To: design team
Subject: kick-off, tracked bomb disposal robot

Regional police bomb squads need a radio-controlled tracked robot with an arm and gripper, so that an officer can inspect, move and open suspect objects from a distance. They buy by open tender. Bids are scored on stated figures and then on price, so aim for the middle of the market. Plan for 100 robots a year.

**Transport.** Stowed, it takes up at most 1,200 mm in length, 650 mm in width and 1,200 mm in height, aerials included. Four people lift it into a van, so it weighs no more than 90 kg.

**Handling.** It lifts 5 kg with the arm stretched out and 10 kg with it folded. It grips objects up to 140 mm across, picks them off the floor ahead of the tracks, and works 500 mm beyond the tracks. With the tracks standing still, it must move an object at least 120 mm in a straight line in fine steps. The operator sees both the gripper and the ground ahead.

**Driving.** 2.5 km/h on the level, ramps of 30 degrees without going over backwards, and loose debris 50 mm high passing underneath. Two hours of mixed work on one charge, in rain, dust and mud.

**Safety.** An emergency stop to ISO 13850 on the robot, reachable with a gloved hand. If the radio link is lost, everything stops within one second and holds, on a ramp and with a load.

**Fits with.** The squads keep their 24 V chargers (29 V, 5 A) and their consoles, with control on 433 MHz and video on 5.8 GHz. The battery is changed in the field with hand tools, within ten minutes and with the robot on its tracks.

**Making.** We have our own sheet metal, machining, welding and assembly shop. Regular suppliers do castings, mouldings, rubber, printing, extrusions, plating, painting and circuit boards.

# The design

**What the ramp and the stretched arm ask for**

I size the drive at the 90 kg limit. On 30 degrees the slope takes 90 x 9.81 x 0.5 = 441 N. Rolling resistance of a tenth adds 76 N, so the tracks must push with about 520 N.

With the arm level and stretched, 5 kg hangs 1.21 m from the shoulder: 59 N m. I estimate the arm's own weight at another 100 N m. At the elbow, 10 kg at 0.48 m gives 47 N m, and forearm and gripper add about 12.

**Tracks that tyres can drive**

A one-piece rubber track needs a large mould for only 200 tracks a year. Pinned links need a small one: 40 a side make 8,000 a year, which pays for injection moulding in PA6-GF30. The mould asks for draft, a split at the pin line and core pins for the hinge holes.

Sprockets at the ends would drive positively, but the tracks need wheels to run on in any case. I let bought 250 mm air tyres do both jobs. Each link has two cross ribs that sink about 2 mm into the tyre. Only the rear wheels are driven. Eighteen links of 47 mm pass per turn, which is an effective radius of 135 mm. The middle tyre has a radius of 125 on a straight run, so it turns 8% faster and must run free.

The front axle sits in open forks and is pushed forward by two jack screws. These bear on blocks on the side walls, so the front panel carries no track tension.

**Two motors that won't fit end to end**

Each gear motor is 190 mm long without its shaft, so two in line need 380 mm and the hull is 366 wide. I set them one behind the other, 105 mm apart, facing opposite ways. Each drives its rear axle by a 06B chain, 17 to 26 teeth, with 38 pitches on the right and 60 on the left.

The motor's 26 N m becomes 38 at the axle after chain loss. That is 2 x 38 / 0.135 = 563 N, against the 520 needed. Speed is 94 x 17/26 = 61 rpm, or 3.1 km/h. Power-off brakes in the motors are to hold the robot on a ramp. That takes 441 x 0.135 / 2 x 17/26 = 19.5 N m at each gearbox, which has to be agreed with the maker.

**A hull that opens, and rails that carry the arm**

A welded box would be stiff, but awkward to build drives into. I use laser-cut and bent 5052 sheet, 3 mm thick, screwed together: two side pans, floor, two end panels and deck. This needs no press tools at 100 a year. It asks for flanges wide enough to keep screws clear of the bends, and for corner reliefs, which foam blocks then plug. Foam gaskets 1.5 thick are squeezed to 1 mm.

A 3 mm deck shouldn't carry an arm. Two 40 mm slotted profiles run lengthwise between cross rails and take the shoulder cheeks and the lift actuators' lower rod.

The hull alone gives four people nothing to grip. Lamp, posts and leads crowd the rails, and the gripper passes close to the front one, so the handles stand out over the tracks: a 20 mm bar on each side, 550 long, for two people. Plates 6 mm thick carry it from the cross rails' inner faces, and leave 50 mm for the hands above the track.

**Lifting, and feeding in a straight line**

A shoulder gear motor would need well over twice the elbow's torque, and self-locking as well. Two 1,500 N screw actuators lock themselves. On a 98 mm lever with the arm level they give 293 N m against 160 needed. With the arm upright the lever falls to 58 mm and 175 N m, but by then the load is at most 0.5 m ahead of the shoulder.

A fixed upper arm would be lighter, but then a straight feed needs two hinges moving together, or the tracks. So the arm is two nested boxes on miniature profile rails, with a third actuator inside and 150 mm of travel. The carriages stand 200 apart. About 100 N m there puts 100 / 0.2 / 2 = 250 N on each, and they bear 8.2 kN.

The arm's side plates are 6061, laser-cut and reamed; the webs between them are bent 5052.

**Elbow, wrist and jaws**

The elbow's worm motor gives 65 N m against 59. Its slip clutch yields at 85 N m, about 200 N at the jaws, so driving into a wall doesn't strip the worm. The wrist motor gives 8 N m. A 10 kg load 35 mm off the roll axis asks for 3.4, and the gripper's own weight about 1.

Jaws on plain hinges would squeeze round objects out. Parallelograms keep the pads parallel, and toothed cranks tie left to right, so one worm motor serves both. The opening runs from 1 to 158 mm. The grip is weakest nearly shut: 20 / (2 x 0.095 x sin 80°) = 107 N on each pad. With friction of 0.5 that holds 107 N, and 10 kg weighs 98. To hold twice the weight, the motor must give 20 x 2 x 98 / 107 = 37 N m for a moment, and I buy it to that figure; its worm then keeps the squeeze.

**Not going over backwards**

Powered flippers would add two drives. A fixed tail would jam at the foot of a ramp. I hinge a tail on the rear panel, press it down with a 200 N gas spring, and let sliding stays stop it 28 degrees up. The spring acts on 105 mm and the rollers on 261, so they press with 80 N when the tail is down. The rollers touch once the robot has tipped back by about 11 degrees, and the tail reaches its hard stop at about 32. The foot of a 30 degree ramp asks for a tip of 30, so the stop mustn't come sooner; with the tail free to 40 up, it would come only at 42.

**Seeing, and keeping clear of the camera**

A camera on the arm alone loses the overview. The main one stands on a mast with pan and tilt, and a small fixed one looks ahead from the front panel. The raised arm passes close to the mast, so the controller interlocks arm with camera, camera with the tall post, and gripper with hull.

**Stop chain and cables**

The stop button and a switch on the control board lie in series with the coils of the contactor and a relay. Either cuts drive power, tilt servo and brake supply. A lost link does this within 0.5 s.

The arm's loom lies in a rolling loop on the outer box, which takes up the telescope's stroke. A welded guard carries it on toward the elbow. Plugs in the guard let elbow, wrist and jaws be parted.

**What is made and what is bought**

Sheet and plate parts are laser-cut; shafts and hubs are turned. Links and rubber pads are moulded, because they come in thousands or need a profile. The camera shell is printed in PA12, since 100 sets don't pay for a mould. Motors, actuators, slides, wheels, battery, enclosures and connectors are bought.

**Building and servicing it**

Hull and rear axles come first, then motors and chains, the power shelf and battery tray, and the deck with its rails. The arm is built on the bench and pinned in. Boxes, mast and tail follow, then the tracks are closed, and the lifting bars go on last. For a battery change the arm is raised, the main fuse is drawn under its hatch (two screws), and the front panel comes off (five screws). The pack slides out of a blind-mate socket.

**Check against the brief**

- Stowed size: met. 1,060 long with the arm upright and drawn in, 564 wide over the axle ends, 1,060 high at the whip.
- Mass: estimated at 72 to 80 kg, with 1.5 for the lifting bars, so within 90; to be weighed. The bars lie within the stowed size. Whether four people can lift it well enough by them is to be tested.
- 5 and 10 kg: met at shoulder, telescope, elbow and wrist, with the load's centre between the pads. The telescope's 1,500 N exceeds even the whole robot's 883. The grip on 10 kg needs friction of 0.46 at the jaw motor's rated 20 N m; wet pads are to be tested. The palm has no room for a larger motor, so whether a gear of this size bears 37 N m for a moment is to be checked with its maker.
- 140 mm objects: met, 158.
- Floor pick-up: met. Even wide open, the jaws could reach about 30 mm below floor level, ahead of the tracks.
- Reach: met. The pads' middle gets 510 mm beyond the tracks with the jaws wide open, about 585 half open.
- Straight feed: met in length, 150 mm. Fine steps aren't shown; the actuator's smallest step is to be measured.
- View: missed. With the arm level and the jaws at the floor, the arm hides part of the gripper from the mast camera, and interlocks limit that camera in some poses. A small camera must watch the jaws from a bracket that stands out in front of the forearm, to see past the palm; it costs a third video input and a lead through the arm. How far the bracket stands out, and how the lead passes telescope and elbow, have to be worked out. Its view with the wrist rolled is to be tested. So is how much ground the front camera shows. The transmitter sends one picture at a time; to show gripper and ground together it must be replaced by one that sends two, if the consoles can take them.
- Speed: met, 3.1 km/h.
- 30 degrees: the motors' rated 563 N passes 520 by only 8%, on a guessed rolling resistance. They give twice that briefly; whether this lasts up a ramp is to be tested. Grip between tyre and link is to be tested, and so is whether the tail's hard stop, at 32 degrees, catches a backward tip. Even with that stop, ramps are to be driven with the arm level and forward: I estimate the centre of mass 265 mm ahead of the rear axle and 275 up, which tips at 44 degrees. With the arm upright it is about 180 ahead and 340 up, and the robot tips at 28. Nothing rules out that pose on a ramp yet: the controller needs a tilt sensor, and must keep the tracks off ramps while the arm is up, and the arm down on ramps.
- Debris: met. The lowest point is the tail's crossbar, at 66 mm.
- Two hours: 24 x 30 = 720 Wh allows 360 W on average; to be tested.
- Rain and mud: to be tested.
- Stop and lost link: power is cut within 0.5 s, and brakes, screws and worms then hold tracks and arm; stopping and holding on a 30 degree ramp are to be tested. The camera misses the hold: its pan and tilt have no brakes and may drift. Each needs a friction disc that holds the camera on a ramp. I estimate the camera at 0.56 kg, with its centre of mass 57 mm from the tilt axis, so the tilt's disc must hold 0.56 x 9.81 x 0.057 = 0.31 N m. The pan's must hold half of that at most, as the sine of 30 degrees is 0.5. Where the discs fit and what presses them have to be worked out. A gloved hand can reach the stop button: its 40 mm head stands 628 mm up, with 50 mm clear round it. Conformity to ISO 13850 is to be assessed.
- Charger and console: the ratings match, with a charge socket for 29 V and 5 A, a 433 MHz modem and a 5.8 GHz transmitter; the charger's plug and the link to the squads' consoles are to be tested.
- Battery change: to be timed. The right lift actuator passes over the fuse hatch and leaves little room for a key.
- Price: not costed.

Some weak spots stay open. The arm depends on interlocks to miss camera and hull; what they do when a sensor fails has to be worked out. The links' rivet bosses still have sharp roots, which need a radius and a fatigue test. The two lift actuators' plugs fit each other's sockets; they must be keyed apart, or a swap shown to be harmless.

The model that follows has none of the changes that I ask for above, and I won't release it until all are settled.

design.py (build123d, millimetres) builds the pieces and their assembly, and ends with product, the parts list, where each made piece names the folder of its shop programs. Its other words: bodies: what moves as one, the first standing still; joins: how the copies of a body hold; joints: a tree, each at 0 in the pose drawn; stops: copies that meet at the end of a range; loops: pins that close a linkage; couples: gears, screws, belts and cables; rolls: how it runs on the floor; cables: drawn only; order: each copy with the way it comes from, and how far; show: about six seconds of the product at work; along: threaded on before the wire is fixed; carries: the load of its use; yearly: how many are made in a year; spec: the ratings, loads, sizes and flows of such a product; drives: what moves each axis; tools: tool points with their payload; tolerances: datums, sizes and fits that matter, by piece. Part 1 of 5:

FILE: design.py
"""Tracked bomb disposal robot. x to its right, y forward, z up; the origin is on the floor, midway between the end axles."""
import math
from collections import defaultdict
from contextlib import contextmanager
from functools import cache

from build123d import *


X, Y, Z = Vector(1, 0, 0), Vector(0, 1, 0), Vector(0, 0, 1)
UP = (Align.CENTER, Align.CENTER, Align.MIN)
DOWN = (Align.CENTER, Align.CENTER, Align.MAX)
LEAD_IN = 0.5  # chamfer on turned ends, shoulders and bores
SEAM = 0.6  # width and depth of the joint line where two shells of a bought unit meet
CLEAR = {3: 3.4, 4: 4.5, 5: 5.5, 6: 6.6, 8: 9}  # ISO 273 clearance holes
CLINCH_HOLE = {4: 5.4, 5: 6.4, 6: 8.7}
RIVET_NUT = {4: (6, 9, 8.7, 4.5), 5: (7, 10, 9.8, 5.5)}  # hole, head, length behind the head once set, thread
PITCH = {3: 0.5, 4: 0.7, 5: 0.8, 6: 1, 8: 1.25, 12: 1.75}

# Tracks
TRACK_X, TRACK_W = 233, 84
LINK_PITCH, LINK_TURN, RUN_LINKS = 47, 20, 12  # turn at each pin round an end wheel; links in each straight run
KNUCKLE_R, LINK_WEB, TONGUE_W, LINK_PLAY, LINK_DRAFT, NECK_R = 6, 3, 40, 0.4, 1, 1
LINK_BODY, EAR_X, EAR_END = LINK_PITCH - 2 * KNUCKLE_R - 2, TONGUE_W / 2 + LINK_PLAY, TRACK_W / 2 - 3  # head and clip of a pin lie within the link's width
KNUCKLES = [(-TONGUE_W / 2, TONGUE_W / 2, 1), (-EAR_END, -EAR_X, -1), (EAR_X, EAR_END, -1)]  # from, to, which end
RIB_Y, RIB_T, RIB_DEEP = 12, 2.4, 11  # with 600 N in each run the ribs sink 2 into the tyres, which are at 2 bar
SPINE_X, SPINE_DEEP, RIVET_BOSS = {1: (-16, 0, 16), -1: (-36, -26, 26, 36)}, 4, 9  # ribs from tongue and ears carry the pull along the pin line
RIB_ROOT_R = RIB_T / 2  # where the ribs meet the web
STUDS, STUD_W, STUD_H, STUD_RECESS, STUD_FLOOR = [(x, 0) for x in (-26, 0, 26)], 17, 5, 10.4, 1.5
RIVET_COLLAR = (7.6, 1.2)  # across, high: a rivet's head seats on it, and squeezes the pad's floor by a fifth
TRACK_PIN, TRACK_PIN_HOLE = (-EAR_END - TRACK_W / 2, [(4, 0), (7, 1.5)]), 4.3
LINK_HOLE_Y = (LINK_PITCH - TRACK_PIN_HOLE + TRACK_PIN[1][0][0]) / 2  # closer by the play, so that a pulled link has its pitch
TRACK_PIN_GROOVE = (3.2, -2 * EAR_END - 1.35, -2 * EAR_END - 0.7)  # DIN 6799; leaves the link room to swell
RIVET_D, RIVET_HOLE, RIVET_HEAD, RIVET_ROLL = 4, 4.2, (10, 1), (7, 1.4)  # head and rolled end: across, high
RIVET_GRIP = RIVET_COLLAR[1] + KNUCKLE_R + SPINE_DEEP
GUIDE_T, GUIDE_W, GUIDE_LEG, GUIDE_SPAN = 1.5, 20, 49, 82  # the track wanders 1.5 on the tyres, and then passes the hull by 6.5
LINK_R = LINK_PITCH / 2 / math.tan(math.radians(LINK_TURN / 2))  # axle to the middle of a link
AXLE_Z = LINK_R + KNUCKLE_R + STUD_H
FRONT_Y = (RUN_LINKS - 1) * LINK_PITCH / 2
MID_Y, REAR_Y = 0, -FRONT_Y

# Wheels and axles. Turned pieces are (start, [(diameter, end), ...]) along their axis; here that is x from the middle
TYRE_D, TYRE_W, RIM_D, BEAD_D, RIM_W, RIM_DISC, RIM_BORE, WHEEL_PCD = 250, 76, 120, 100, 58, 4, 56, 74
BEARING_X, IDLER_BEARING_X, SLEEVE_L = (153, 188), (212, 247), 21
HUB_X, HUB_END, AXLE_END = 223, 261, 282
AXLE = (78, [(20, 142), (25, BEARING_X[0]), (20.01, 202), (19.98, HUB_END - 1), (12, AXLE_END)])  # bearing seat 20 k5, thread M12
AXLE_RELIEF = (9.4, HUB_END - 1, HUB_END + 2)  # grooves are (diameter, from, to)
AXLE_WASHER = (13, 28, 5)  # bore, outside, thick
AXLE_KEYS = [(126, 28), (241, 36)]  # middle and length of DIN 6885 keys 6 x 6
KEY_SEAT = {3: (1.8, 1.4), 5: (3, 2.3), 6: (3.5, 2.8)}  # DIN 6885 depths in shaft and hub
SLEEVE, SLEEVE_BORE = (0, [(25, SLEEVE_L)]), (0, [(20.1, SLEEVE_L)])
HOUSING = (149, [(56, 170), (88, 180), (56, 212)])
HOUSING_BORE = (149, [(47.02, 202.2), (38, 205), (40, 212)])  # the 6204 bearings slide into 47 H7; 40 H8 for the seal
HOUSING_GROOVE, HOUSING_PCD = (49.5, BEARING_X[0] - 1.85, BEARING_X[0]), 74  # DIN 472
DRIVE_HUB = (HUB_X, [(88, TRACK_X - RIM_DISC / 2), (RIM_BORE - 0.1, 237), (44, HUB_END)])
DRIVE_HUB_BORE = (HUB_X, [(20.04, HUB_END)])
IDLER_HUB = (208, [(RIM_BORE - 0.1, HUB_X), (88, TRACK_X - RIM_DISC / 2), (RIM_BORE - 0.1, 266)])
IDLER_HUB_BORE, IDLER_GROOVE = (208, [(40, 211.8), (46.98, 266)]), (49.5, HUB_END, HUB_END + 1.85)
FORK_RING = (20, 28, 2)  # on the shoulders of both fixed axles; the wheel's nut clamps the hull's wall between it and the idler spacer
FORK_X, MIDDLE_X = 173, 178  # shoulders of the idler axle and the middle axle
IDLER_AXLE, MIDDLE_AXLE = [(-AXLE_END, [(12, 1 - HUB_END), (19.98, -x), (25, x), (19.98, HUB_END - 1), (12, AXLE_END)]) for x in (FORK_X, MIDDLE_X)]
JACK_X, JACK_L, SLACKEN = 166, 40, 6  # jack screws; in its fork ends the idler axle goes so far back, and 12.5 forward to the panel
FORK_W, FORK_MOUTH, FORK_SEAL = 20.3, 28.4, (8, 8, 4)
FORK_PLATE, FORK_T = (-76.5, 17.5, -22, 22), 5  # y and z from the idler axle
JACK_BLOCK, JACK_BLOCK_SCREWS = (15, 25, 54), [(-66.5, 0), (-48.5, 0)]

# Chain drive, 06B-1
CHAIN_PITCH, CHAIN_ROLLER, CHAIN_INSIDE, CHAIN_W, CHAIN_H, TOOTH_W, SPROCKET_L = 9.525, 6.35, 5.72, 11, 8.2, 5.3, 25
MOTOR_TEETH, AXLE_TEETH, MOTOR_PITCHES = 17, 26, {1: 38, -1: 60}  # right and left: the motors lie one behind the other, and each drives its rear axle
MOTOR_HUB, AXLE_HUB = 40, 45  # ISO 606 allows 41.6 on 17 teeth
CHAIN_RUNS = {side: count - (MOTOR_TEETH + AXLE_TEETH) / 2 for side, count in MOTOR_PITCHES.items()}
MOTOR_CENTRES = {side: CHAIN_PITCH / 4 * (run + math.sqrt(run ** 2 - 2 * ((AXLE_TEETH - MOTOR_TEETH) / math.pi) ** 2)) for side, run in CHAIN_RUNS.items()}
DRIVE_X = AXLE[1][0][1] - SPROCKET_L + TOOTH_W / 2
MOTOR_FACE, MOTOR_D, MOTOR_L, MOTOR_PILOT, MOTOR_PCD, MOTOR_SHAFT, MOTOR_KEY = 100, 80, 190, 50, 70, (20, 40), (6, 25, 28)
MOTOR_SLOT = (-2, 3)  # the motor slides forward to tension its chain; a spanner reaches its bolts from above, between bracket and chain
BRACKET_T, BRACKET_TOP, BRACKET_EAR, BRACKET_NOTCH, BRACKET_END, BRACKET_FOOT = 4, 42, 40, 13, 55, (18, 13)  # foot screws: from the motor's face and from each end
FLANGE_PCD, FLANGE_T, FLANGE_RING, FLANGE_GRUB = 71, 7, (1, [(28, 21)]), 17  # oval flange bearing KFL004

# Hull
HULL_X, HULL_REAR, HULL_FRONT, HULL_T = 183, -357, 288, 3
IDLER_SPACER = (HULL_X, [(69, HULL_X + 4), (38, IDLER_HUB[0] - 1), (27, IDLER_BEARING_X[0])])  # its flange covers the fork
IDLER_SPACER_BORE = (HULL_X, [(20.1, IDLER_BEARING_X[0])])
FLOOR_Z, FLOOR_T, DECK_Z, DECK_T = 91, 3, 260, 3
FLOOR_TOP, DECK_TOP, PAN_REAR, PAN_FRONT = FLOOR_Z + FLOOR_T, DECK_Z + DECK_T, HULL_REAR + HULL_T, HULL_FRONT - HULL_T
PAN_FLANGE, PAN_RELIEF, HULL_R, SEAM_X = 26, 9, 4, 171  # the panels' screws stand clear of the bends
SEAL_T, SEAL_GAP, SEAL_HOLE, CORNER_SEAL = 1.5, 1, 11, (12, 30)  # foam gaskets are squeezed down to the rivet nut's head at each screw
PAN_TOP, PAN_ENDS, PAN_INSIDE = DECK_Z - SEAL_GAP, (PAN_REAR + SEAL_GAP, PAN_FRONT - SEAL_GAP), HULL_X - PAN_FLANGE
PANEL_Z = (122, 232)
PANEL_SCREWS = [(s * SEAM_X, z) for s in (-1, 1) for z in PANEL_Z] + [(0, PANEL_Z[0])]
FLOOR_SCREW_X, FLOOR_SCREW_Y, DECK_SCREW_Y = 169, (-325, -130, 65, 255), (-295, -120, 55, 230)
DECK_SCREWS = [(s * SEAM_X, y) for s in (-1, 1) for y in DECK_SCREW_Y]
LIP_X, FLOOR_LIP_TOP = PAN_INSIDE - 0.5, 131  # lips of floor and panels lie between the pans' flanges
LIP_STEP_X, LIP_SHORT = 116, 14.5  # a panel's lip is cut back for the rails' screws
BATTERY, TRAY_T, TRAY_X, TRAY_H, STRAP_W, PAD_T, PAD_GAP, PAD_X = (260, 200, 85), 2, 152, 65, 40, 6, 4.5, 92
BATTERY_Y, TRAY_Z = PAN_FRONT - PAD_GAP - BATTERY[1] / 2, FLOOR_TOP + TRAY_H
STRAP_Y, STRAP_SCREWS = (-70, 45), [(-143, 0), (143, 0)]
SOCKET, SOCKET_NOSE, SOCKET_Z = (76, 26, 8), (44, 16, 12), 26  # the battery's drawer connector
SOCKET_Y, SOCKET_SCREWS, SOCKET_POLES = -BATTERY[1] / 2 - SOCKET[2], [(-31, 0), (31, 0)], [(-12, 0), (12, 0)]
FUSE_HATCH_AT, FUSE_HATCH, FUSE_WELL, FUSE_SCREWS = (112, -52), (84, 104), (66, 58), [(0, -41), (0, 41)]
HATCH_T = 2
SHELF_X, SHELF_T, SHELF_LIP, SHELF_ENDS, SHELF_NOTCH = 154, 2, 20, (-182, 175), (-17, 125)  # the leads from below rise through the notch
SHELF_Y, SHELF_POSTS, SHELF_H = -130, [(x, y) for x in (-65, 65) for y in (-112, 107)], 100
SHELF_CLIPS = [(-139, 105), (-139, 55)]  # they hold the bight of the deck's leads
SHELF_UNITS = {"Drive controller": (0, -5, 130, 90, 34, 9), "Contactor": (-55, 78, 60, 42, 38, 4), "Fuse block": (104, 78, 84, 42, 26, 8), "Converter": (0, -85, 74, 46, 24, 2),
               "Brake chopper": (-111, -115, 74, 100, 36, 2)}  # x, y, length, width, height, terminals
DECK_PLUG, DECK_PLUG_AT, DECK_PLUG_SCREWS = (60, 36, 16), (-45, 152), [(15, -10), (15, 10)]  # on the shelf
ISOLATOR_AT, CHARGE_AT, DECK_ENTRY_AT, SWITCH_HOLE = (-116, -20), (-116, -70), (0, -270), 22.3  # the hole of IEC 60947 22 mm devices
# Split cable entries are (size, window that passes the plugs, screws, {lead: (x, y, diameter)})
ENTRY_H, DECK_ENTRY = 14, ((46, 48), (36, 18), [(0, -17), (0, 17)], {"supply": (-11, 0, 8), "logic": (2, 0, 6), "drive": (12, 0, 4)})
PLUG_AT, PLUG_TURN, PLUG = (-23, 236), 62, (16, 8.4)
EYE_AT, EYE_TAB = (0, 218), 18  # driving camera

# Deck frame. Profiles are (size, slot, lip, depth, chamber, core, corner void)
RAIL, POST = (40, 8.2, 4.5, 12.2, 22, 6.8, 6), (30, 6.2, 3, 9.75, 17, 5, 3.5)
RAIL_Z, RAIL_TOP = DECK_TOP + RAIL[0] / 2, DECK_TOP + RAIL[0]
CROSS_Y, CROSS_END, LONG_X = (PAN_REAR + RAIL[0] / 2, HULL_FRONT - RAIL[0] / 2), 180, 45
LONG_START, LONG_L = CROSS_Y[0] + RAIL[0] / 2, CROSS_Y[1] - CROSS_Y[0] - RAIL[0]
RAIL_SCREWS = [(s * 135, y) for s in (-1, 1) for y in CROSS_Y] + [(s * LONG_X, y) for s in (-1, 1) for y in (-200, 140)]
DOUBLER_T, DOUBLER_SCREWS = 6, [(x, y) for x, y in RAIL_SCREWS if x < 0 and y < 0]
DOUBLER = [(-156.5, -341, 6), (-122, -341, 6), (-98, -258, 20), (-33, -214, 6), (-33, -188, 6), (-156.5, -202, 6)]
CORNER, CORNER_W, CORNER_T, CORNER_SCREW = 35, 28, 4, 22  # corner brackets at the posts' feet
CORE_THREAD, KEY_HOLE = 20, 7  # depth of the threads in the profiles' ends; hole for the key
UPRIGHT_X, UPRIGHT_TOP, UPRIGHT_T = 168, 628, 3
UPRIGHT_ARCH, UPRIGHT_PORT, UPRIGHT_FOOT_X = [(120, DECK_TOP), (120, 294, 6), (100, 321, 6)], (138, 317, 30), 138
SHORT_POST_X, TALL_POST_X, TALL_POST_TOP, POST_SCREW_Z = 76, -45, 884, (611, 331)
SPARE_SCREWS = [(x + 20, POST_SCREW_Z[0]) for x in (SHORT_POST_X, TALL_POST_X)]
# The stop button stands at the upright plate's upper right corner, with 50 clear round its head; x and y from the short post's right slot
STOP_AT, STOP_Z, STOP_SEAT, STOP_T, STOP_LEG, STOP_SCREWS = (59, 55), 600, 22, 4, 72, [(0, -22), (0, -60)]
STOP_CLIPS = [(141, 500), (141, 400)]  # x and z on the upright plate
CORNERS = [(SHORT_POST_X, -X), (SHORT_POST_X, X), (TALL_POST_X, Y)]  # post and side of each bracket
BOX, BOX_X, BOX_Z, BOX_SEAM, BOX_WALL = (160, 245, 90), 86, 462, 62, 3
GASKET_W, GASKET_H, GASKET_GROOVE = 1.8, 2, 1.4
BOX_CORNERS = [(x, y) for x in (-70, 70) for y in (-112.5, 112.5)]
BOARD, BOARD_CORNERS, BOARD_SEAT = (130, 180, 1.6), [(x, y) for x in (-55, 55) for y in (-80, 80)], 11
BOARD_HOLES = BOARD_CORNERS + [(x, -44) for x in (-55, 0, 55)] + [(0, 30)]
RADIO_UNITS = {"Radio receiver": (0, -20, 80, 56, 22, 4), "Video transmitter": (0, 52, 80, 56, 24, 4)}
GLANDS, AERIAL_AT = [(-22, 20), (0, 44), (22, 20), (44, 44)], (48, 50)  # across the radio box and from its back
BOX_ENTRY_Z, BOX_ENTRY = 32, ((114, 46), (90, 32), [(x, y) for x in (-50.5, 50.5) for y in (-12, 12)], {
    "radio": (-39, 10, 5), "supply": (-24, 10, 8), "arm": (-8, 10, 9), "left lift": (8, 10, 6), "telescope": (24, 10, 6), "right lift": (39, 10, 6),
    "logic": (-39, -10, 6), "drive": (-24, -10, 4), "lamp": (-8, -10, 3), "pan": (8, -10, 3), "tilt": (24, -10, 3), "stop": (39, -10, 4)})
BRIDGE_Y, BRIDGE_PITCH, HEAT_BAR, GAP_PAD_T = -12, 17, (116, 15, 10), 1.2  # the bar leads the bridges' heat to the upright plate
BOARD_PLUGS = {"radio": (-47, -56), "supply": (-26, -56), "logic": (-9, -56), "drive": (6, -56), "lamp": (20, -56), "tilt": (33, -56), "stop": (47, -56),
               **{plug: (k * BRIDGE_PITCH, -30) for plug, k in (("arm", -2), ("left lift", 0), ("pan", 1), ("right lift", 2), ("telescope", 3))}}
LINE_PLUG_AT, CABLE_CLIPS = (-6, -412, 279), [(-146, -50), (-146, 0), (160, -150), (160, 14)]
LAMP, LAMP_X, LAMP_Z, LAMP_PIVOT, LAMP_BEZEL = (66, 56, 70), -114, 355, 20, 9
# Lifting bars: x and z of the bar and of its plates' outline and screws; y of the cross rails' inner faces, and the way these look
BAR_AT, BAR_D, BAR_PLATE_T, BAR_SCREWS, BAR_FACES = (225, 350), 20, 6, (118, 164), [(LONG_START, 1), (LONG_START + LONG_L, -1)]
BAR_PLATE = [(104, 267, 4), (180, 267, 4), (180, 298, 10), (241, 334, 14), (241, 366, 14), (207, 366, 14), (158, 303, 10), (104, 303, 4)]

# Shoulder and upper arm: u along the arm from the shoulder, w square to it
SHOULDER, ARM_ANGLE, ARM_L = (-205, 388), 18, 700
SHOULDER_RANGE, TELESCOPE_RANGE, ELBOW_RANGE = [-18, 72], [-120, 30], [-15, 95]
CHEEK_X, CHEEK_T, CHEEK_SCREWS, CHEEK_DOWEL = LONG_X + RAIL[0] / 2, 6, (-60, 0, 60), -30
CHEEK = [(-80, -123, 4), (80, -123, 4), (80, -75, 30), (30, 58, 30), (-80, 58, 30)]
KEEPER_T, KEEPER, KEEPER_SCREWS = 3, [(-55, -28, 10), (12, -40, 12), (12, 40, 12), (-55, 28, 10)], [(y, s * z) for y, z in ((0, 26), (-43, 18)) for s in (-1, 1)]
SHOULDER_SHAFT, SHAFT_THREAD = (-CHEEK_X - CHEEK_T, [(15.96, CHEEK_X + CHEEK_T)]), 14  # 16 f7
INNER_X, INNER_T, INNER_W, INNER_START, INNER_TAIL = 38.5, 4, 42, 290, (192, 20)  # the tail carries the slide's end
SLIDE_T, SLIDE_RAIL, SLIDE_GROOVE, SLIDE_U = 14, (24, 8.5), (5.8, 1.2), (195, 625)  # wide miniature profile rail 12; its ball track: height, radius
SLIDE_SCREWS = [(u, 0) for u in range(210, SLIDE_U[1], 80)]
CARRIAGE, CARRIAGE_BLOCK, CARRIAGE_U, CARRIAGE_THREAD = (60.4, 40, 10.6), 45.6, (260, 460), 3.6  # both stay on the rail over the whole stroke
CARRIAGE_SCREWS = [(u, w) for u in (-14, 14) for w in (-14, 14)]
OUTER_X, OUTER_T, OUTER_W, OUTER_U = INNER_X + INNER_T + SLIDE_T, 5, 65, (-50, 495)
OUTER_FACE = OUTER_X + OUTER_T
WEB_T, WEB_FLANGE, WEB_SCREW = 2, 20, 12
OUTER_SCREWS, OUTER_WEB_START, INNER_SCREWS = (55, 225, 395, 480), 35, (310, 430, 550, 640)
INNER_TOP_END, INNER_BOTTOM_END, BROW = 712, 655, (722, 20, -45)  # the top web's lip over the elbow motor: bend, length, angle
PIVOT_END = CHEEK_X - 3.3  # leaves the bush's flange 0.3 of play
PIVOT_TUBE = (-PIVOT_END, [(27.9, -OUTER_X), (54, -43), (34, 43), (54, OUTER_X), (27.9, PIVOT_END)])
PIVOT_BORE, PIVOT_PCD = (-PIVOT_END, [(22, PIVOT_END)]), 43  # 22 H7 for the bushes
LIFT_BASE, LIFT_PIN, LIFT_X = (96, RAIL_Z), (96, 50), 93
RAM_SHUT, RAM_STROKE, RAM_ROD, RAM_EYE, RAM_TUBE, RAM_W, RAM_MOTOR = 255, 150, 20, 10.1, 228, 40, (36, 120)  # motor: offset and top
RAM_SEAMS, RAM_GLAND = (24, 46, 220), (10, 3, 34)  # of gear cover, motor can and end cap; the lead leaves by a gland on either side: across, high, place
ROD_SEAT = LIFT_X - RAM_ROD / 2 - 0.3
CROSS_ROD, ROD_GROOVE = (-108, [(10, -ROD_SEAT), (13.95, ROD_SEAT), (10, 108)]), (8, 103.3, 104.4)  # DIN 6799
RAM_PIN_U = (45, 45 + RAM_SHUT - TELESCOPE_RANGE[0])
REAR_PIN = (-OUTER_FACE, [(7.97, -OUTER_X + 0.1), (10, OUTER_X - 0.1), (7.97, OUTER_FACE)])
FRONT_PIN = (-42, [(7.97, -INNER_X + 0.1), (10, INNER_X - 0.1), (7.97, 42)])
GUARD_W, GUARD_T, GUARD_BACK_T, GUARD_FOOT, LOOM_CLIPS = 20, 2, 3, (668, 682), (30, 150)
GUARD_BACK = [(186, 136), (603, 114), (638, 101), (651, 70), (651, INNER_W + GUARD_BACK_T / 2), (690, INNER_W + GUARD_BACK_T / 2)]
GUARD_SIDE = [(140, 67, 30), (140, 142, 40), (603, 117, 4), (640, 103.5, 4), (654, 70.5, 4), (654, 46, 2), (630, 46, 2), (630, 68), (622, 83, 4), (598, 91), (166, 115, 11), (166, 90, 11), (222, 90, 3), (222, 67, 3)]  # 10 clear of the upright plate at full lift
SHOE_U, SHOE_H, SHOE_SCREWS = (176, 220), 22.5, [(187, 78), (209, 78)]
SHOE_PIN_U, KEYHOLE_U = 198, 243  # a headed pin keeps the shoe in a slot of the web
P_CLIP, P_CLIP_T = (11.5, 6), 2  # from a P-clip's screw and seat to its cable
RAIL_CLIP_Y, OUTER_CLIPS, GUARD_CLIP, INNER_CLIP = -282, [(26, 55), (42, 160)], (170, 84), (20, 670)  # the arm loom's P-clips
ARM_PLUG_L, SPLITTER, ARM_PLUGS = 55, (175, 200), {"elbow": (-7.5, -4.6, 235), "roll": (-7.5, 4.6, 300), "jaws": (-17.5, 0, 235)}  # they hang in their leads in the guard, and pull down to be parted

# Elbow and forearm: y forward and z up from the elbow
FOREARM_ANGLE, FOREARM_L, FOREARM_X, FOREARM_T, FOREARM_Y = 5, 245, 48, 4, (-28, 40)
FRONT_WEB_TOP, REAR_WEB_TOP, FOREARM_SCREWS, LOOM_HOLE = -56, -72, (-100, -195), (-12, -90)
TOOL_SCREWS = [(x, z) for x in (-37, 37) for z in (-130, -210)]
LOOM_HOLE_D, LOOM_PORT = 14, (0, 640)  # in the inner arm's top
ELBOW_SHAFT, ELBOW_KEY_X, ELBOW_PCD, ELBOW_MOTOR_PCD, ELBOW_BUSH = 18, 37.9, 28, 68, (40, 44, 53)
ELBOW_WHEEL, JAW_WHEEL = 64, 48  # worm wheels of the gear motors, for centres of 40 and 30
ELBOW_HUB, ELBOW_HUB_BORE = (28, [(39.94, FOREARM_X)]), (28, [(ELBOW_SHAFT, FOREARM_X)])
ELBOW_SHIM, CLUTCH_NUT = (40.1, 50, 1.5), (38, 19, 26)  # the ring nut that sets the elbow's slip clutch: across, from, to

# Wrist
WRIST_Y, BLOCK_H, BLOCK_SEAT, BLOCK_LIP, BLOCK_SCREWS = 12, 44, (41.99, 40), 36, (-10, 22)
BLOCK_FOOT, BLOCK_NECK_X = 28, 32  # above its foot the block passes between the webs' clinch nuts
WRIST_GAP = 16  # it sets the bearings 28 apart: the robot's full push of 530 N at the jaws gives 4 kN, and they bear 5
WRIST_SLEEVE, WRIST_SLEEVE_BORE = (0, [(25, WRIST_GAP)]), (0, [(20.1, WRIST_GAP)])
WRIST_SHAFT, WRIST_GROOVE, WRIST_PCD = (0, [(60, 6), (25, 11), (20.01, 55)]), (19, 51, 52.3), 44
WRIST_DROP, ROLL_SHAFT, ROLL_KEY = 7, 10, (3, 13, 16)  # key: size, middle, length
WRIST_BORE = (0, [(ROLL_SHAFT, WRIST_SHAFT[1][-1][1])])
WRIST_POSTS, WRIST_POST_H, WRIST_PLATE, WRIST_MOTOR_PCD = [(x, y) for x in (-27, 27) for y in (-17, 17)], 4, (68, 48, 3), 35

# Gripper: z up from the palm's top
PALM, PALM_T, PALM_Y, PALM_REAR, PALM_BOLTS = (116, 68, 77), 3, 35, -68, [(-44, 21), (44, 21)]
PALM_PLATE_T, PALM_HOLES = 5, [(x, 4) for x in (-46, -20, 20, 46)]
CRANK_AT, CRANK_L, CRANK_ANGLE, CRANK_END_R, JAW_RANGE = (30, -33), 95, 35, 12, [-45, 35]  # angle below level; the pads meet at the low end
LINK_OFFSET, JAW_LINK_W, JAW_T, JAW_GAP = (-16, -31), 22, 4, 0.5
MODULE, CRANK_TEETH, BACKLASH, CRANK_PCD = 2, 30, 0.3, 22
CRANK_HOLES, BRIDGE_AT, CRANK_BRIDGE, BRIDGE_SCREWS = [(u, 4.5) for u in (33, 51, 66)], (51, 4.5), (27, 6), (-10, 10)
LINK_Y, FINGER_Y, CRANK_Y = [PALM[1] / 2 + JAW_GAP + k * (JAW_T + JAW_GAP) for k in range(3)]
FINGER = [(-9, 13, 8), (15, 11, 10), (6, -28, 30), (-14, -64, 20), (-14, -110, 10), (-30, -132, 2), (-37, -132, 2), (-37, -58, 20), (-27, -26, 20)]
JAW, JAW_AT, JAW_SCREWS, FINGER_HOLE = (2 * FINGER_Y, 66, 12), (-26, -95), (-72, -103), (-30, -120)
JAW_PAD_T, JAW_VEE, JAW_GROOVES = 14, (17, 8), (-25, 0, 25)  # the V that holds a pipe: half width and depth
JAW_SHAFT, JAW_CASE, CRANK_KEY_Y = 14, 27, 23  # half the gear case; key and set screw of each hub
CRANK_HUB, CRANK_HUB_BORE = (16, [(30, CRANK_Y)]), (16, [(JAW_SHAFT, CRANK_Y)])
CRANK_PLAY = 0.5  # at each face of a driven crank: the bent palm's width and the cranks' span differ by up to 0.8
CRANK_POST = (PALM[1] / 2, [(16, CRANK_Y - CRANK_PLAY), (9.95, CRANK_Y + JAW_T + CRANK_PLAY)])
CRANK_POST_BORE = (CRANK_POST[0], [(6.2, CRANK_POST[1][-1][1])])
JAW_MOTOR_SCREWS = [(-36, 12), (19, 12)]  # from the motor's shaft

# Camera mast
MAST_AT, MAST_D, MAST_WALL, MAST_TOP, MAST_PORTS = (-132, -232), 30, 2, 714, (330, 590)
MAST_PORT_D, CAMERA_PORT_D, CAMERA_PORT = 12, 7, (0, -56)  # cable ways
MAST_FOOT, MAST_FOOT_BORE, FOOT_PCD, FOOT_GRUBS = (0, [(64, 8), (42, 45)]), (0, [(30.2, 45)]), 53, (18, 36)
MAST_CAP, MAST_CAP_BORE, CAP_SCREW_Z = (-12, [(25.8, 0), (32, 26)]), (-12, [(7, 2), (22.6, 16), (23.99, 26)]), -6
SPINDLE, SPINDLE_SOCKET, SPINDLE_GRUB = (6, [(14.97, 26), (17.6, 27), (40, 32)]), (6, 11), 11
PAN_MOTOR_SCREW, SERVO_SCREW, SERVO, SERVO_AXIS, SERVO_SPAN, HORN_PCD = 8, 13, (34, 30, 46), 34, 41, 16
TILT_Z, CAMERA_DIP = MAST_TOP + SPINDLE[1][-1][1] + SERVO_AXIS, 16
YOKE_T, YOKE_TOP, YOKE_L, YOKE_SCREW = 2, 26, 76, 27
CAMERA_Y, CAMERA_SEAM, CAMERA_X, CAMERA_WALL, BEZEL_T, VISOR = (-92, 97), 32, 56, 3, 9, 20
TRAY_SECTION = [(-36, 0, 8), (36, 0, 8), (48, CAMERA_SEAM), (-48, CAMERA_SEAM)]
HOOD = (52, 50, 35, 50, 26, 70)  # half widths at seam and shoulder, heights of shoulder and ridge, their radii
WINDOW = [(-29, 14, 3), (29, 14, 3), (39, 38, 6), (30, 67, 16), (-30, 67, 16), (-39, 38, 6)]
HOOD_SCREWS, CAMERA_GLAND = [(x, y) for x in (-52, 52) for y in (-55, 65)], (25, 17)
BEZEL_DIMPLES, CAMERA_LUGS = [(-22, 7), (22, 7), (-44, 35), (44, 35)], (38, 54, 76, 90)

# Tail: y and z from its hinge
TAIL_AT, TAIL_X, TAIL_L, TAIL_LIFT = (-372, 96), 126, 261, 28  # the robot has then tipped by 32, and the foot of a ramp asks for 30
TAIL_CHANNEL, TAIL_CHANNEL_Z, TAIL_SCREW_Z = (25, 25, 2), (-12, 160), (45, 146)
TAIL_ARM, TAIL_ARM_ENDS, TAIL_PIN = (15, 20, 1.5), (7, 10), 6.1
STAY_TOP, STAY_FOOT, STAY_W, STAY_T = 104, 128, 14, 2
STAY_L = math.hypot(STAY_TOP, STAY_FOOT)
STAY_END = STAY_TOP * math.sin(math.radians(TAIL_LIFT)) + math.sqrt(STAY_L ** 2 - (STAY_TOP * math.cos(math.radians(TAIL_LIFT))) ** 2)
CROSSBAR_X, CROSSBAR_Y, CROSSBAR_LIP, CROSSBAR_T = 138, (-234, -165), 20, 2
CLEVIS, CLEVIS_Z, CLEVIS_PIN, CLEVIS_SCREWS = (15, 22, 2), (-10, 34), 15, (13, 27)
STRUT_TOP, STRUT_FOOT, STRUT_L, STRUT_STROKE, STRUT_ROD, STRUT_TUBE = (0, 119), (-213, CLEVIS_PIN - TAIL_ARM[1] / 2), 245, 90, 6, 15  # the foot's pin lies at the rear end of its clevis, to suit the spring's length
STRUT_END, STRUT_BODY = 16, STRUT_STROKE + 30  # from an eye's middle to the tube; the tube's length
STRUT_BORE, STRUT_PISTON = 20, 5  # where the bore starts; the piston's length
ROLLER, ROLLER_GAP = (48, 22, 8.2), 11
ROLLER_AXLE, ROLLER_GROOVE = (-36, [(14, -33.3), (8, 37)]), (7, 33.3, 34.4)  # DIN 6799


# ---------------------------------------------------------------- shared features

def at(point, z=Z, x=None):
    """A place whose z axis points along z."""
    return Location(Plane(origin=tuple(point), x_dir=x if x is not None else Y if abs(z.X) > 0.9 else X, z_dir=z))


def polar(r, degrees):
    return r * math.cos(math.radians(degrees)), r * math.sin(math.radians(degrees))


def bolt_circle(d, count=4, start=45):
    return [polar(d / 2, start + k * 360 / count) for k in range(count)]


def outline(corners):
    """A flat shape through corners (x, y) or (x, y, radius)."""
    with BuildSketch(mode=Mode.PRIVATE) as shape:
        with BuildLine():
            Polyline(*[c[:2] for c in corners], close=True)
        make_face()
        for x, y, *radius in corners:
            if radius:
                fillet(shape.vertices().sort_by_distance((x, y, 0))[0], radius[0])
    return shape.sketch


def oblong(x0, x1, y0, y1, *radius):
    return outline([(x0, y0, *radius), (x1, y0, *radius), (x1, y1, *radius), (x0, y1, *radius)])


def folded(line, t, r):
    """The section of a sheet t thick, bent with the inside radius r along a middle line."""
    points = [Vector(*p) for p in line]
    ways = [(b - a).normalized() for a, b in zip(points, points[1:])]
    sides = {1: [], -1: []}
    for p, a, b in zip(points, ways[:1] + ways, ways + ways[-1:]):
        mitre, turn = Z.cross(a + b) / (1 + a.dot(b)), a.cross(b).Z
        for side, corners in sides.items():
            q = p + mitre * (side * t / 2)
            corners.append((q.X, q.Y) if abs(turn) < 1e-9 else (q.X, q.Y, r if side * turn > 0 else r + t))
    return outline(sides[-1] + sides[1][::-1])


def channel(x0, x1, back, tip, t, r):
    """The section of a bent U by its outside sizes."""
    y = back + math.copysign(t / 2, tip - back)
    return folded([(x0 + t / 2, tip), (x0 + t / 2, y), (x1 - t / 2, y), (x1 - t / 2, tip)], t, r)


def contour(steps, inside=False):
    """(radius, z) along a stepped shaft or bore, with a lead-in on each edge that stands out."""
    z, rows = steps
    way, points = -1 if inside else 1, []
    for k, (d, end) in enumerate(rows):
        before, after = [min(LEAD_IN, way * (d - rows[j][0]) / 4) if 0 <= j < len(rows) else LEAD_IN for j in (k - 1, k + 1)]
        points += [(d / 2 - way * before, z), (d / 2, z + before)] if before > 0.02 else [(d / 2, z)]
        points += [(d / 2, end - after), (d / 2 - way * after, end)] if after > 0.02 else [(d / 2, end)]
        z = end
    return points


def turned(steps, bore=None, grooves=(), inner_grooves=()):
    """Half the section of a turned piece."""
    outside = contour(steps)
    with BuildSketch(Plane.XZ, mode=Mode.PRIVATE) as half:
        add(outline(outside + (contour(bore, True)[::-1] if bore else [(0, outside[-1][1]), (0, steps[0])])))
        for d, z0, z1 in grooves:
            add(oblong(d / 2, d, z0, z1), mode=Mode.SUBTRACT)
        for d, z0, z1 in inner_grooves:
            add(oblong(0, d / 2, z0, z1), mode=Mode.SUBTRACT)
    return half.sketch


def both_ends(groove):
    return [groove, (groove[0], -groove[2], -groove[1])]


def drill(plane, points, d, depth=None):
    """Holes square to a plane: right through, or from the plane to a depth behind it."""
    with Locations(*[plane.location * Pos(*p) for p in points]):
        Cylinder(d / 2, depth or 2000, align=DOWN if depth else Align.CENTER, mode=Mode.SUBTRACT)


def slots(plane, points, d, start, end):
    """Slots right through, square to a plane; each reaches from start to end along the plane's x, counted from its point."""
    with BuildSketch(plane, mode=Mode.PRIVATE) as holes:
        with Locations(*[(x + (start + end) / 2, y) for x, y in points]):
            SlotCenterToCenter(end - start, d)
    extrude(holes.sketch, 1000, both=True, mode=Mode.SUBTRACT)


def countersink(plane, points, size):
    with Locations(*[plane.location * Pos(*p) for p in points]):
        CounterSinkHole(CLEAR[size] / 2, 1.12 * size, 8, 90)  # ISO 10642


def block(x0, x1, y0, y1, z0, z1, mode=Mode.ADD):
    with Locations(((x0 + x1) / 2, (y0 + y1) / 2, (z0 + z1) / 2)):
        Box(abs(x1 - x0), abs(y1 - y0), abs(z1 - z0), mode=mode)


def boss(d, z0, z1, points=((0, 0),), plane=Plane.XY, mode=Mode.ADD):
    with Locations(*[plane.location * Pos(x, y, (z0 + z1) / 2) for x, y in points]):
        Cylinder(d / 2, abs(z1 - z0), mode=mode)


def seam(part, plane):
    """A joint line round a part, where a plane cuts it."""
    for face in section(part, plane, mode=Mode.PRIVATE).faces():
        rim = face.outer_wire()
        extrude(Face(rim.offset_2d(SEAM), [rim.offset_2d(-SEAM)]), SEAM / 2, both=True, mode=Mode.SUBTRACT)


def key_seat(d, key, middle, length):
    """A DIN 6885 seat on the +x side of a shaft."""
    with BuildSketch(Plane.YZ.offset(d / 2 - KEY_SEAT[key][0]), mode=Mode.PRIVATE) as seat:
        with Locations((0, middle)):
            SlotOverall(length, key, rotation=90)
    extrude(seat.sketch, key, mode=Mode.SUBTRACT)


def keyway(d, key):
    block(0, d / 2 + KEY_SEAT[key][1], -key / 2, key / 2, -500, 500, Mode.SUBTRACT)


def profile_corners(profile):
    """The corners of a square profile with a T-slot in each face."""
    size, slot, lip, deep, chamber = profile[:5]
    h, wall = size / 2, (size - chamber) / 2 - lip - 1.3
    half = [(slot / 2, h), (slot / 2, h - lip), (chamber / 2, h - lip), (chamber / 2, h - lip - wall), (chamber / 2 - (deep - lip - wall), h - deep)]
    face = [(h, h, size / 10)] + half + [(-x, y) for x, y in half[::-1]]
    return [(x * c - y * s, x * s + y * c, *r) for c, s in ((1, 0), (0, 1), (-1, 0), (0, -1)) for x, y, *r in face]


def profile_voids(profile):
    corner = (profile[0] + profile[4]) / 4
    return [(0, 0, profile[5])] + [(x, y, profile[6]) for x in (-corner, corner) for y in (-corner, corner)]


def profile_section(profile):
    with BuildSketch(mode=Mode.PRIVATE) as section:
        add(outline(profile_corners(profile)))
        (_, _, core), *voids = profile_voids(profile)
        Circle(core / 2, mode=Mode.SUBTRACT)
        for x, y, size in voids:
            with Locations((x, y)):
                Rectangle(size, size, mode=Mode.SUBTRACT)
    return section.sketch


# ---------------------------------------------------------------- tracks

def drafted(x0, x1, high=KNUCKLE_R + 1):
    """A width with draft both ways from the parting at z = 0."""
    lean = high * math.tan(math.radians(LINK_DRAFT))
    return outline([(x0, 0), (x0 + lean, -high), (x1 - lean, -high), (x1, 0), (x1 - lean, high), (x0 + lean, high)])


def make_track_link():
    """The pins lie along x; the tongue is at +y, and the tread faces +z."""
    pin, under, body = LINK_PITCH / 2, KNUCKLE_R - LINK_WEB, LINK_BODY / 2
    with BuildPart() as link:
        with BuildSketch(Plane.YZ):
            add(outline([(-body, under), (body, under), (body - 0.4, KNUCKLE_R), (0.4 - body, KNUCKLE_R)]))
            for y in (-RIB_Y, RIB_Y):  # the tyre grips these ribs
                add(outline([(y - RIB_T / 2, under), (y - RIB_T / 2 + 0.2, -RIB_DEEP), (y + RIB_T / 2 - 0.2, -RIB_DEEP), (y + RIB_T / 2, under)]))
        extrude(amount=TRACK_W / 2, both=True)
        extrude(Plane.XZ * drafted(-TRACK_W / 2, TRACK_W / 2, RIB_DEEP + 1), LINK_PITCH, both=True, mode=Mode.INTERSECT)
        for x0, x1, end in KNUCKLES:
            with BuildPart():
                with BuildSketch(Plane.YZ):
                    with Locations((end * pin, 0)):
                        Circle(KNUCKLE_R)
                    add(outline([(end * y, z) for y, z in ((body - 1, under), (pin - KNUCKLE_R + 0.1, under), (pin - KNUCKLE_R, 0), (pin, 0), (pin, KNUCKLE_R), (body - 1, KNUCKLE_R))]))
                extrude(amount=TRACK_W, both=True)
                extrude(Plane.XZ * drafted(x0, x1), LINK_PITCH, both=True, mode=Mode.INTERSECT)
        shoulders = link.edges().filter_by_position(Axis.Z, under + 1, KNUCKLE_R - 1)
        fillet([e for e in shoulders if abs(e.center().Y) < body and abs(e.center().X) < EAR_END], NECK_R)
        for end, places in SPINE_X.items():  # each runs from its knuckle to the far cross rib
            with BuildSketch(Plane.XZ.offset(end * RIB_Y)):
                with Locations(*[(x, (under - SPINE_DEEP) / 2) for x in places]):
                    Trapezoid(RIB_T, under + SPINE_DEEP, 90 - LINK_DRAFT, rotation=180)
            extrude(amount=-end * (pin + RIB_Y))
        roots = link.edges().filter_by_position(Axis.Z, under - 0.1, under + 0.1)
        fillet([e for e in roots if abs(e.center().Y) < body - 0.5 and abs(e.center().X) < TRACK_W / 2 - 1], RIB_ROOT_R)
        with Locations(*[(x, y, under) for x, y in STUDS]):
            Cone(RIVET_BOSS / 2 - 0.15, RIVET_BOSS / 2, under + SPINE_DEEP, align=DOWN)
        boss(RIVET_COLLAR[0], KNUCKLE_R, KNUCKLE_R + RIVET_COLLAR[1], STUDS)
        drill(Plane.XY, STUDS, RIVET_HOLE)
        drill(Plane.YZ, [(-LINK_HOLE_Y, 0), (LINK_HOLE_Y, 0)], TRACK_PIN_HOLE)
    return link.part


def make_track_pad():
    """Three rubber studs on a strip; the rivets' heads lie sunk in them."""
    with BuildPart() as pad:
        with BuildSketch():
            with Locations(*STUDS):
                RectangleRounded(STUD_W, STUD_W, 3)
        extrude(amount=STUD_H, taper=5)
        block(STUDS[0][0], STUDS[-1][0], -STUD_RECESS / 2, STUD_RECESS / 2, 0, STUD_FLOOR)
        boss(STUD_RECESS, STUD_FLOOR, STUD_H, STUDS, mode=Mode.SUBTRACT)
        drill(Plane.XY, STUDS, RIVET_COLLAR[0] + 0.2)
    return pad.part


def make_track_guide():
    with BuildPart() as guide:
        with BuildSketch(Plane.XZ):
            add(channel(-GUIDE_SPAN / 2, GUIDE_SPAN / 2, 0, -GUIDE_LEG, GUIDE_T, 2 * GUIDE_T))
        extrude(amount=GUIDE_W, both=True)
        with BuildSketch(Plane.YZ):
            SlotOverall(2 * GUIDE_LEG - 1, GUIDE_W, rotation=90)
        extrude(amount=TRACK_W, both=True, mode=Mode.INTERSECT)
        drill(Plane.XY, STUDS, RIVET_HOLE)
    return guide.part


def make_track_pin():
    with BuildPart() as pin:
        revolve(turned(TRACK_PIN, grooves=[TRACK_PIN_GROOVE]), Axis.Z)
    return pin.part


# ---------------------------------------------------------------- axles and drive

def make_axle():
    with BuildPart() as axle:
        revolve(turned(AXLE, grooves=[AXLE_RELIEF]), Axis.Z)
        for middle, length in AXLE_KEYS:
            key_seat(20, 6, middle, length)
    return axle.part


def make_idler_axle():
    with BuildPart() as axle:
        revolve(turned(IDLER_AXLE, grooves=both_ends(AXLE_RELIEF)), Axis.Z)
        drill(Plane.YZ, [(0, -JACK_X), (0, JACK_X)], 8)
    return axle.part


def make_middle_axle():
    """The middle wheels touch only the straight runs, where they turn faster than the end wheels, so they run free."""
    with BuildPart() as axle:
        revolve(turned(MIDDLE_AXLE, grooves=both_ends(AXLE_RELIEF)), Axis.Z)
    return axle.part


def make_fork_plate():
    """It lines a fork end, and spreads the clamp of the idler's nut over the hull's wall."""
    with BuildPart() as plate:
        extrude(oblong(*FORK_PLATE, 2), FORK_T)
        slots(Plane.XY, [(0, 0)], FORK_W, -SLACKEN, HULL_FRONT - FRONT_Y)
        drill(Plane.XY, JACK_BLOCK_SCREWS, CLEAR[6])
    return plate.part


def make_jack_block():
    """It lies along z on the fork plate's rear end, and a jack screw bears on its front face."""
    with BuildPart() as body:
        with Locations((0, 0, FORK_PLATE[0])):
            Box(*JACK_BLOCK, align=UP)
        drill(Plane.YZ, [(z, y) for y, z in JACK_BLOCK_SCREWS], 6)
    return body.part


def make_axle_sleeve():
    with BuildPart() as sleeve:
        revolve(turned(SLEEVE, SLEEVE_BORE), Axis.Z)
    return sleeve.part


def make_idler_spacer():
    with BuildPart() as spacer:
        revolve(turned(IDLER_SPACER, IDLER_SPACER_BORE), Axis.Z)
    return spacer.part


def make_axle_housing():
    with BuildPart() as housing:
        revolve(turned(HOUSING, HOUSING_BORE, inner_grooves=[HOUSING_GROOVE]), Axis.Z)
        drill(Plane.XY, bolt_circle(HOUSING_PCD), 6)
    return housing.part


def make_drive_hub():
    with BuildPart() as hub:
        revolve(turned(DRIVE_HUB, DRIVE_HUB_BORE), Axis.Z)
        keyway(20, 6)
        drill(Plane.XY, bolt_circle(WHEEL_PCD), 6)
    return hub.part


def make_idler_hub():
    with BuildPart() as hub:
        revolve(turned(IDLER_HUB, IDLER_HUB_BORE, inner_grooves=[IDLER_GROOVE]), Axis.Z)
        drill(Plane.XY, bolt_circle(WHEEL_PCD), 6)
    return hub.part


def flange_screws():
    """(y, z) from the rear axle."""
    return bolt_circle(FLANGE_PCD, 2, 135)


def bracket_feet(side):
    """(x, y) from the motor's face and the rear axle."""
    inset, margin = BRACKET_FOOT
    first, last = BRACKET_NOTCH + margin, MOTOR_CENTRES[side] + BRACKET_END - margin
    return [(-side * inset, y) for y in (first, (first + last) / 2, last)]


def motor_bracket(side):
    """It carries the motor, whose face lies on x = 0, and the inner bearing of the rear axle, at the origin, so it takes the chain's pull."""
    foot, web, motor = FLOOR_TOP - AXLE_Z, side * BRACKET_T / 2, MOTOR_CENTRES[side]
    toe, end = -side * (BRACKET_FOOT[0] + 10), motor + BRACKET_END
    extrude(Plane.XZ * folded([(web, BRACKET_TOP), (web, foot + BRACKET_T / 2), (toe, foot + BRACKET_T / 2)], BRACKET_T, 1.5 * BRACKET_T), end, both=True)
    corners = [(BRACKET_NOTCH, foot), (end, foot), (end, BRACKET_TOP, 10), (-BRACKET_EAR, BRACKET_TOP, 10), (-BRACKET_EAR, BRACKET_NOTCH, 5), (BRACKET_NOTCH, BRACKET_NOTCH, 12)]
    extrude(Plane.YZ * outline(corners), MOTOR_D, both=True, mode=Mode.INTERSECT)
    slots(Plane.YZ, [(motor, 0)], MOTOR_PILOT + 0.4, *MOTOR_SLOT)
    slots(Plane.YZ, [(motor + y, z) for y, z in bolt_circle(MOTOR_PCD)], CLEAR[6], *MOTOR_SLOT)
    drill(Plane.YZ, flange_screws(), CLINCH_HOLE[6])
    drill(Plane.XY, bracket_feet(side), CLINCH_HOLE[6])


def make_right_motor_bracket():
    with BuildPart() as bracket:
        motor_bracket(1)
    return bracket.part


def make_left_motor_bracket():
    with BuildPart() as bracket:
        motor_bracket(-1)
    return bracket.part


# ---------------------------------------------------------------- hull

def motor_y(side):
    return REAR_Y + MOTOR_CENTRES[side]


def tray_posts():
    return [(x, y) for x, _ in STRAP_SCREWS for y in STRAP_Y]


def make_right_side_pan():
    rear, front = PAN_ENDS
    with BuildPart() as pan:
        with BuildSketch(Plane.ZX.offset(rear + PAN_RELIEF)):
            add(channel(FLOOR_TOP, PAN_TOP, 0, -PAN_FLANGE, HULL_T, HULL_R))
        extrude(amount=front - rear - 2 * PAN_RELIEF)
        with BuildSketch(Plane.YX.offset(PAN_RELIEF - PAN_TOP)):
            add(channel(rear, front, 0, -PAN_FLANGE, HULL_T, HULL_R))
        extrude(amount=PAN_TOP - FLOOR_TOP - 2 * PAN_RELIEF)
        for points, d in (([(0, 0)], HOUSING[1][-1][0] + 0.3), (bolt_circle(HOUSING_PCD), CLEAR[6])):
            drill(Plane.YZ, [(REAR_Y + a, AXLE_Z + b) for a, b in points], d)
        drill(Plane.YZ, [(MID_Y, AXLE_Z)], FORK_W)
        slots(Plane.YZ, [(FRONT_Y, AXLE_Z)], FORK_W, -SLACKEN, HULL_FRONT - FRONT_Y)
        drill(Plane.YZ, [(FRONT_Y + y, AXLE_Z + z) for y, z in JACK_BLOCK_SCREWS], CLEAR[6])
        block(-PAN_FLANGE, 0, front - PAN_RELIEF, front, AXLE_Z - FORK_MOUTH / 2, AXLE_Z + FORK_MOUTH / 2, Mode.SUBTRACT)
        x = SEAM_X - HULL_X
        drill(Plane.XY.offset(PAN_TOP), [(x, y) for y in DECK_SCREW_Y], RIVET_NUT[5][0], HULL_T)
        drill(Plane.XY.offset(FLOOR_TOP + HULL_T), [(FLOOR_SCREW_X - HULL_X, y) for y in FLOOR_SCREW_Y], CLINCH_HOLE[5], HULL_T)
        drill(Plane.XZ, [(x, z) for z in PANEL_Z], RIVET_NUT[5][0])
    return pan.part

def make_left_side_pan():
    with BuildPart() as pan:
        mirror(make_right_side_pan(), Plane.YZ)
    return pan.part


def make_floor():
    with BuildPart() as floor:
        with BuildSketch():
            add(oblong(-HULL_X, HULL_X, HULL_REAR, HULL_FRONT, 2))
            for end, y in ((HULL_REAR, PAN_ENDS[0] + PAN_RELIEF), (HULL_FRONT, PAN_ENDS[1] - PAN_RELIEF)):  # the corner seals cover these reliefs
                add(oblong(-LIP_X - FLOOR_T, LIP_X + FLOOR_T, end, y), mode=Mode.SUBTRACT)
        extrude(amount=FLOOR_T)
        with BuildSketch(Plane.YZ):
            add(channel(*PAN_ENDS, 0, FLOOR_LIP_TOP - FLOOR_Z, FLOOR_T, HULL_R))
        extrude(amount=LIP_X, both=True)
        drill(Plane.XZ, [(0, PANEL_Z[0] - FLOOR_Z)], RIVET_NUT[5][0])
        drill(Plane.XY, [(s * FLOOR_SCREW_X, y) for s in (-1, 1) for y in FLOOR_SCREW_Y], CLEAR[5])
        drill(Plane.XY, [(x, SHELF_Y + y) for x, y in SHELF_POSTS] + [(x, BATTERY_Y + y) for x, y in tray_posts()], CLEAR[5])
        drill(Plane.XY, [(s * MOTOR_FACE + x, REAR_Y + y) for s in (-1, 1) for x, y in bracket_feet(s)], CLEAR[6])
    return floor.part


def panel_outline():
    return oblong(-HULL_X, HULL_X, FLOOR_TOP, PAN_TOP, 0.5)


def end_panel():
    """Its inner face lies on z = 0. The lip carries the deck's gasket, and stiffens the rear panel against the gas spring."""
    root, lip = PAN_TOP - PAN_RELIEF, PAN_TOP - HULL_T / 2
    extrude(panel_outline(), HULL_T)
    block(-LIP_X - HULL_T, LIP_X + HULL_T, root, PAN_TOP, 0, HULL_T, Mode.SUBTRACT)
    extrude(Plane.YZ * folded([(root, HULL_T / 2), (lip, HULL_T / 2), (lip, HULL_T - PAN_FLANGE)], HULL_T, HULL_R), LIP_X, both=True)
    for s in (-1, 1):
        block(s * LIP_STEP_X, s * LIP_X, root, PAN_TOP, HULL_T - PAN_FLANGE, HULL_T - LIP_SHORT, Mode.SUBTRACT)
    drill(Plane.XY, PANEL_SCREWS, CLEAR[5])


def make_rear_panel():
    with BuildPart() as panel:
        end_panel()
        with BuildSketch():
            with Locations(PLUG_AT):
                Rectangle(PLUG[0] + 0.3, PLUG[1] + 0.3, rotation=PLUG_TURN)
        extrude(amount=HULL_T, mode=Mode.SUBTRACT)
        for size, points in tail_screws().items():
            drill(Plane.XY, points, CLINCH_HOLE[size])
        drill(Plane.XY, plug_screws(), 3)
    return panel.part


def tail_screws():
    return {5: [(s * TAIL_X, TAIL_AT[1] + z) for s in (-1, 1) for z in TAIL_SCREW_Z], 4: [(0, TAIL_AT[1] + STRUT_TOP[1] + z) for z in CLEVIS_SCREWS]}


def plug_screws():
    return [(PLUG_AT[0] + a, PLUG_AT[1] + b) for a, b in bolt_circle(25, 2, PLUG_TURN)]


def make_front_panel():
    with BuildPart() as panel:
        end_panel()
        drill(Plane.XY, [(EYE_AT[0], EYE_AT[1] + EYE_TAB)], CLINCH_HOLE[4])
    return panel.part


def make_panel_gasket():
    """It lies on the pans' end flanges and the floor's lip."""
    with BuildPart() as gasket:
        extrude(oblong(-HULL_X, HULL_X, FLOOR_TOP, PAN_TOP), SEAL_T)
        block(CORNER_SEAL[1] - HULL_X, HULL_X - CORNER_SEAL[1], FLOOR_LIP_TOP, PAN_TOP, 0, SEAL_T, Mode.SUBTRACT)
        block(-LIP_X, LIP_X, PAN_TOP - HULL_T - HULL_R, PAN_TOP, 0, SEAL_T, Mode.SUBTRACT)
        drill(Plane.XY, PANEL_SCREWS, SEAL_HOLE)
    return gasket.part


def make_deck_gasket():
    """It lies on the pans' top flanges and the panels' lips."""
    with BuildPart() as gasket:
        extrude(oblong(-HULL_X, HULL_X, HULL_REAR, HULL_FRONT, 2), SEAL_T)
        block(-PAN_INSIDE, PAN_INSIDE, HULL_REAR + LIP_SHORT - 1, HULL_FRONT - LIP_SHORT + 1, 0, SEAL_T, Mode.SUBTRACT)
        drill(Plane.XY, DECK_SCREWS, SEAL_HOLE)
    return gasket.part


def make_corner_seal():
    """A foam block that plugs a bend relief."""
    with BuildPart() as seal:
        Box(CORNER_SEAL[1], CORNER_SEAL[0], CORNER_SEAL[0])
    return seal.part


def make_fork_seal():
    """Two foam blocks close each fork's mouth, above and below the axle's way."""
    with BuildPart() as seal:
        Box(*FORK_SEAL)
    return seal.part


def mast_screws():
    return [(MAST_AT[0] + x, MAST_AT[1] + y) for x, y in bolt_circle(FOOT_PCD)]


def make_deck():
    with BuildPart() as deck:
        extrude(oblong(-HULL_X, HULL_X, HULL_REAR, HULL_FRONT, 2), DECK_T)
        drill(Plane.XY, DECK_SCREWS, CLEAR[5])
        drill(Plane.XY, RAIL_SCREWS, CLEAR[6])
        drill(Plane.XY, mast_screws(), CLEAR[5])
        with BuildSketch():
            with Locations(FUSE_HATCH_AT):
                RectangleRounded(*FUSE_WELL, 5)
            with Locations(DECK_ENTRY_AT):
                RectangleRounded(*DECK_ENTRY[1], 3)
        extrude(amount=DECK_T, mode=Mode.SUBTRACT)
        drill(Plane(Pos(*FUSE_HATCH_AT)), FUSE_SCREWS, RIVET_NUT[4][0])
        drill(Plane.XY, [ISOLATOR_AT], SWITCH_HOLE)
        drill(Plane.XY, [CHARGE_AT], 16.3)
        drill(Plane(Pos(*DECK_ENTRY_AT)), DECK_ENTRY[2], CLEAR[4])
    return deck.part


def make_fuse_hatch():
    with BuildPart() as hatch:
        with BuildSketch():
            RectangleRounded(*FUSE_HATCH, 8)
        extrude(amount=HATCH_T)
        drill(Plane.XY, FUSE_SCREWS, CLEAR[4])
    return hatch.part


def make_hatch_seal():
    with BuildPart() as seal:
        with BuildSketch():
            RectangleRounded(*FUSE_HATCH, 8)
            RectangleRounded(*FUSE_WELL, 5, mode=Mode.SUBTRACT)
        extrude(amount=SEAL_T)
        drill(Plane.XY, FUSE_SCREWS, 10)
    return seal.part


def make_mast_doubler():
    """Under the deck, it ties the mast's foot to both rails."""
    with BuildPart() as plate:
        extrude(outline(DOUBLER), DOUBLER_T)
        drill(Plane.XY, mast_screws(), CLEAR[5])
        drill(Plane.XY, DOUBLER_SCREWS, CLEAR[6])
    return plate.part


def make_battery_tray():
    """The battery slides in over it from the front, onto the socket in its rear lip."""
    lip = SOCKET_Y - TRAY_T / 2
    with BuildPart() as tray:
        with BuildSketch(Plane.YZ):
            add(folded([(BATTERY[1] / 2 - 6, TRAY_T / 2), (lip, TRAY_T / 2), (lip, SOCKET_Z + 18)], TRAY_T, TRAY_T))
        extrude(amount=TRAY_X, both=True)
        with BuildSketch():
            with GridLocations(130, 0, 2, 1):
                RectangleRounded(90, 140, 8)
        extrude(amount=TRAY_T, mode=Mode.SUBTRACT)
        with BuildSketch(Plane.XZ.offset(-SOCKET_Y)):
            with Locations((0, SOCKET_Z)):
                RectangleRounded(*SOCKET_NOSE[:2], 3)
        extrude(amount=TRAY_T, mode=Mode.SUBTRACT)
        drill(Plane.XZ, [(x, SOCKET_Z) for x, _ in SOCKET_SCREWS], CLEAR[4])
        drill(Plane.XY, tray_posts(), CLEAR[5])
    return tray.part


def make_battery_strap():
    x, top = BATTERY[0] / 2 + TRAY_T / 2 + 0.5, BATTERY[2] + TRAY_T / 2 + 0.5
    with BuildPart() as strap:
        with BuildSketch(Plane.XZ):
            add(folded([(-TRAY_X, TRAY_T / 2), (-x, TRAY_T / 2), (-x, top), (x, top), (x, TRAY_T / 2), (TRAY_X, TRAY_T / 2)], TRAY_T, TRAY_T))
        extrude(amount=STRAP_W / 2, both=True)
        drill(Plane.XY, STRAP_SCREWS, CLEAR[5])
    return strap.part


def make_battery_pad():
    with BuildPart() as pad:
        Box(60, BATTERY[2] - 20, PAD_T, align=UP)
    return pad.part


def unit_screws(units):
    return [(x + s * (length / 2 - 8), y) for x, y, length, *_ in units.values() for s in (-1, 1)]
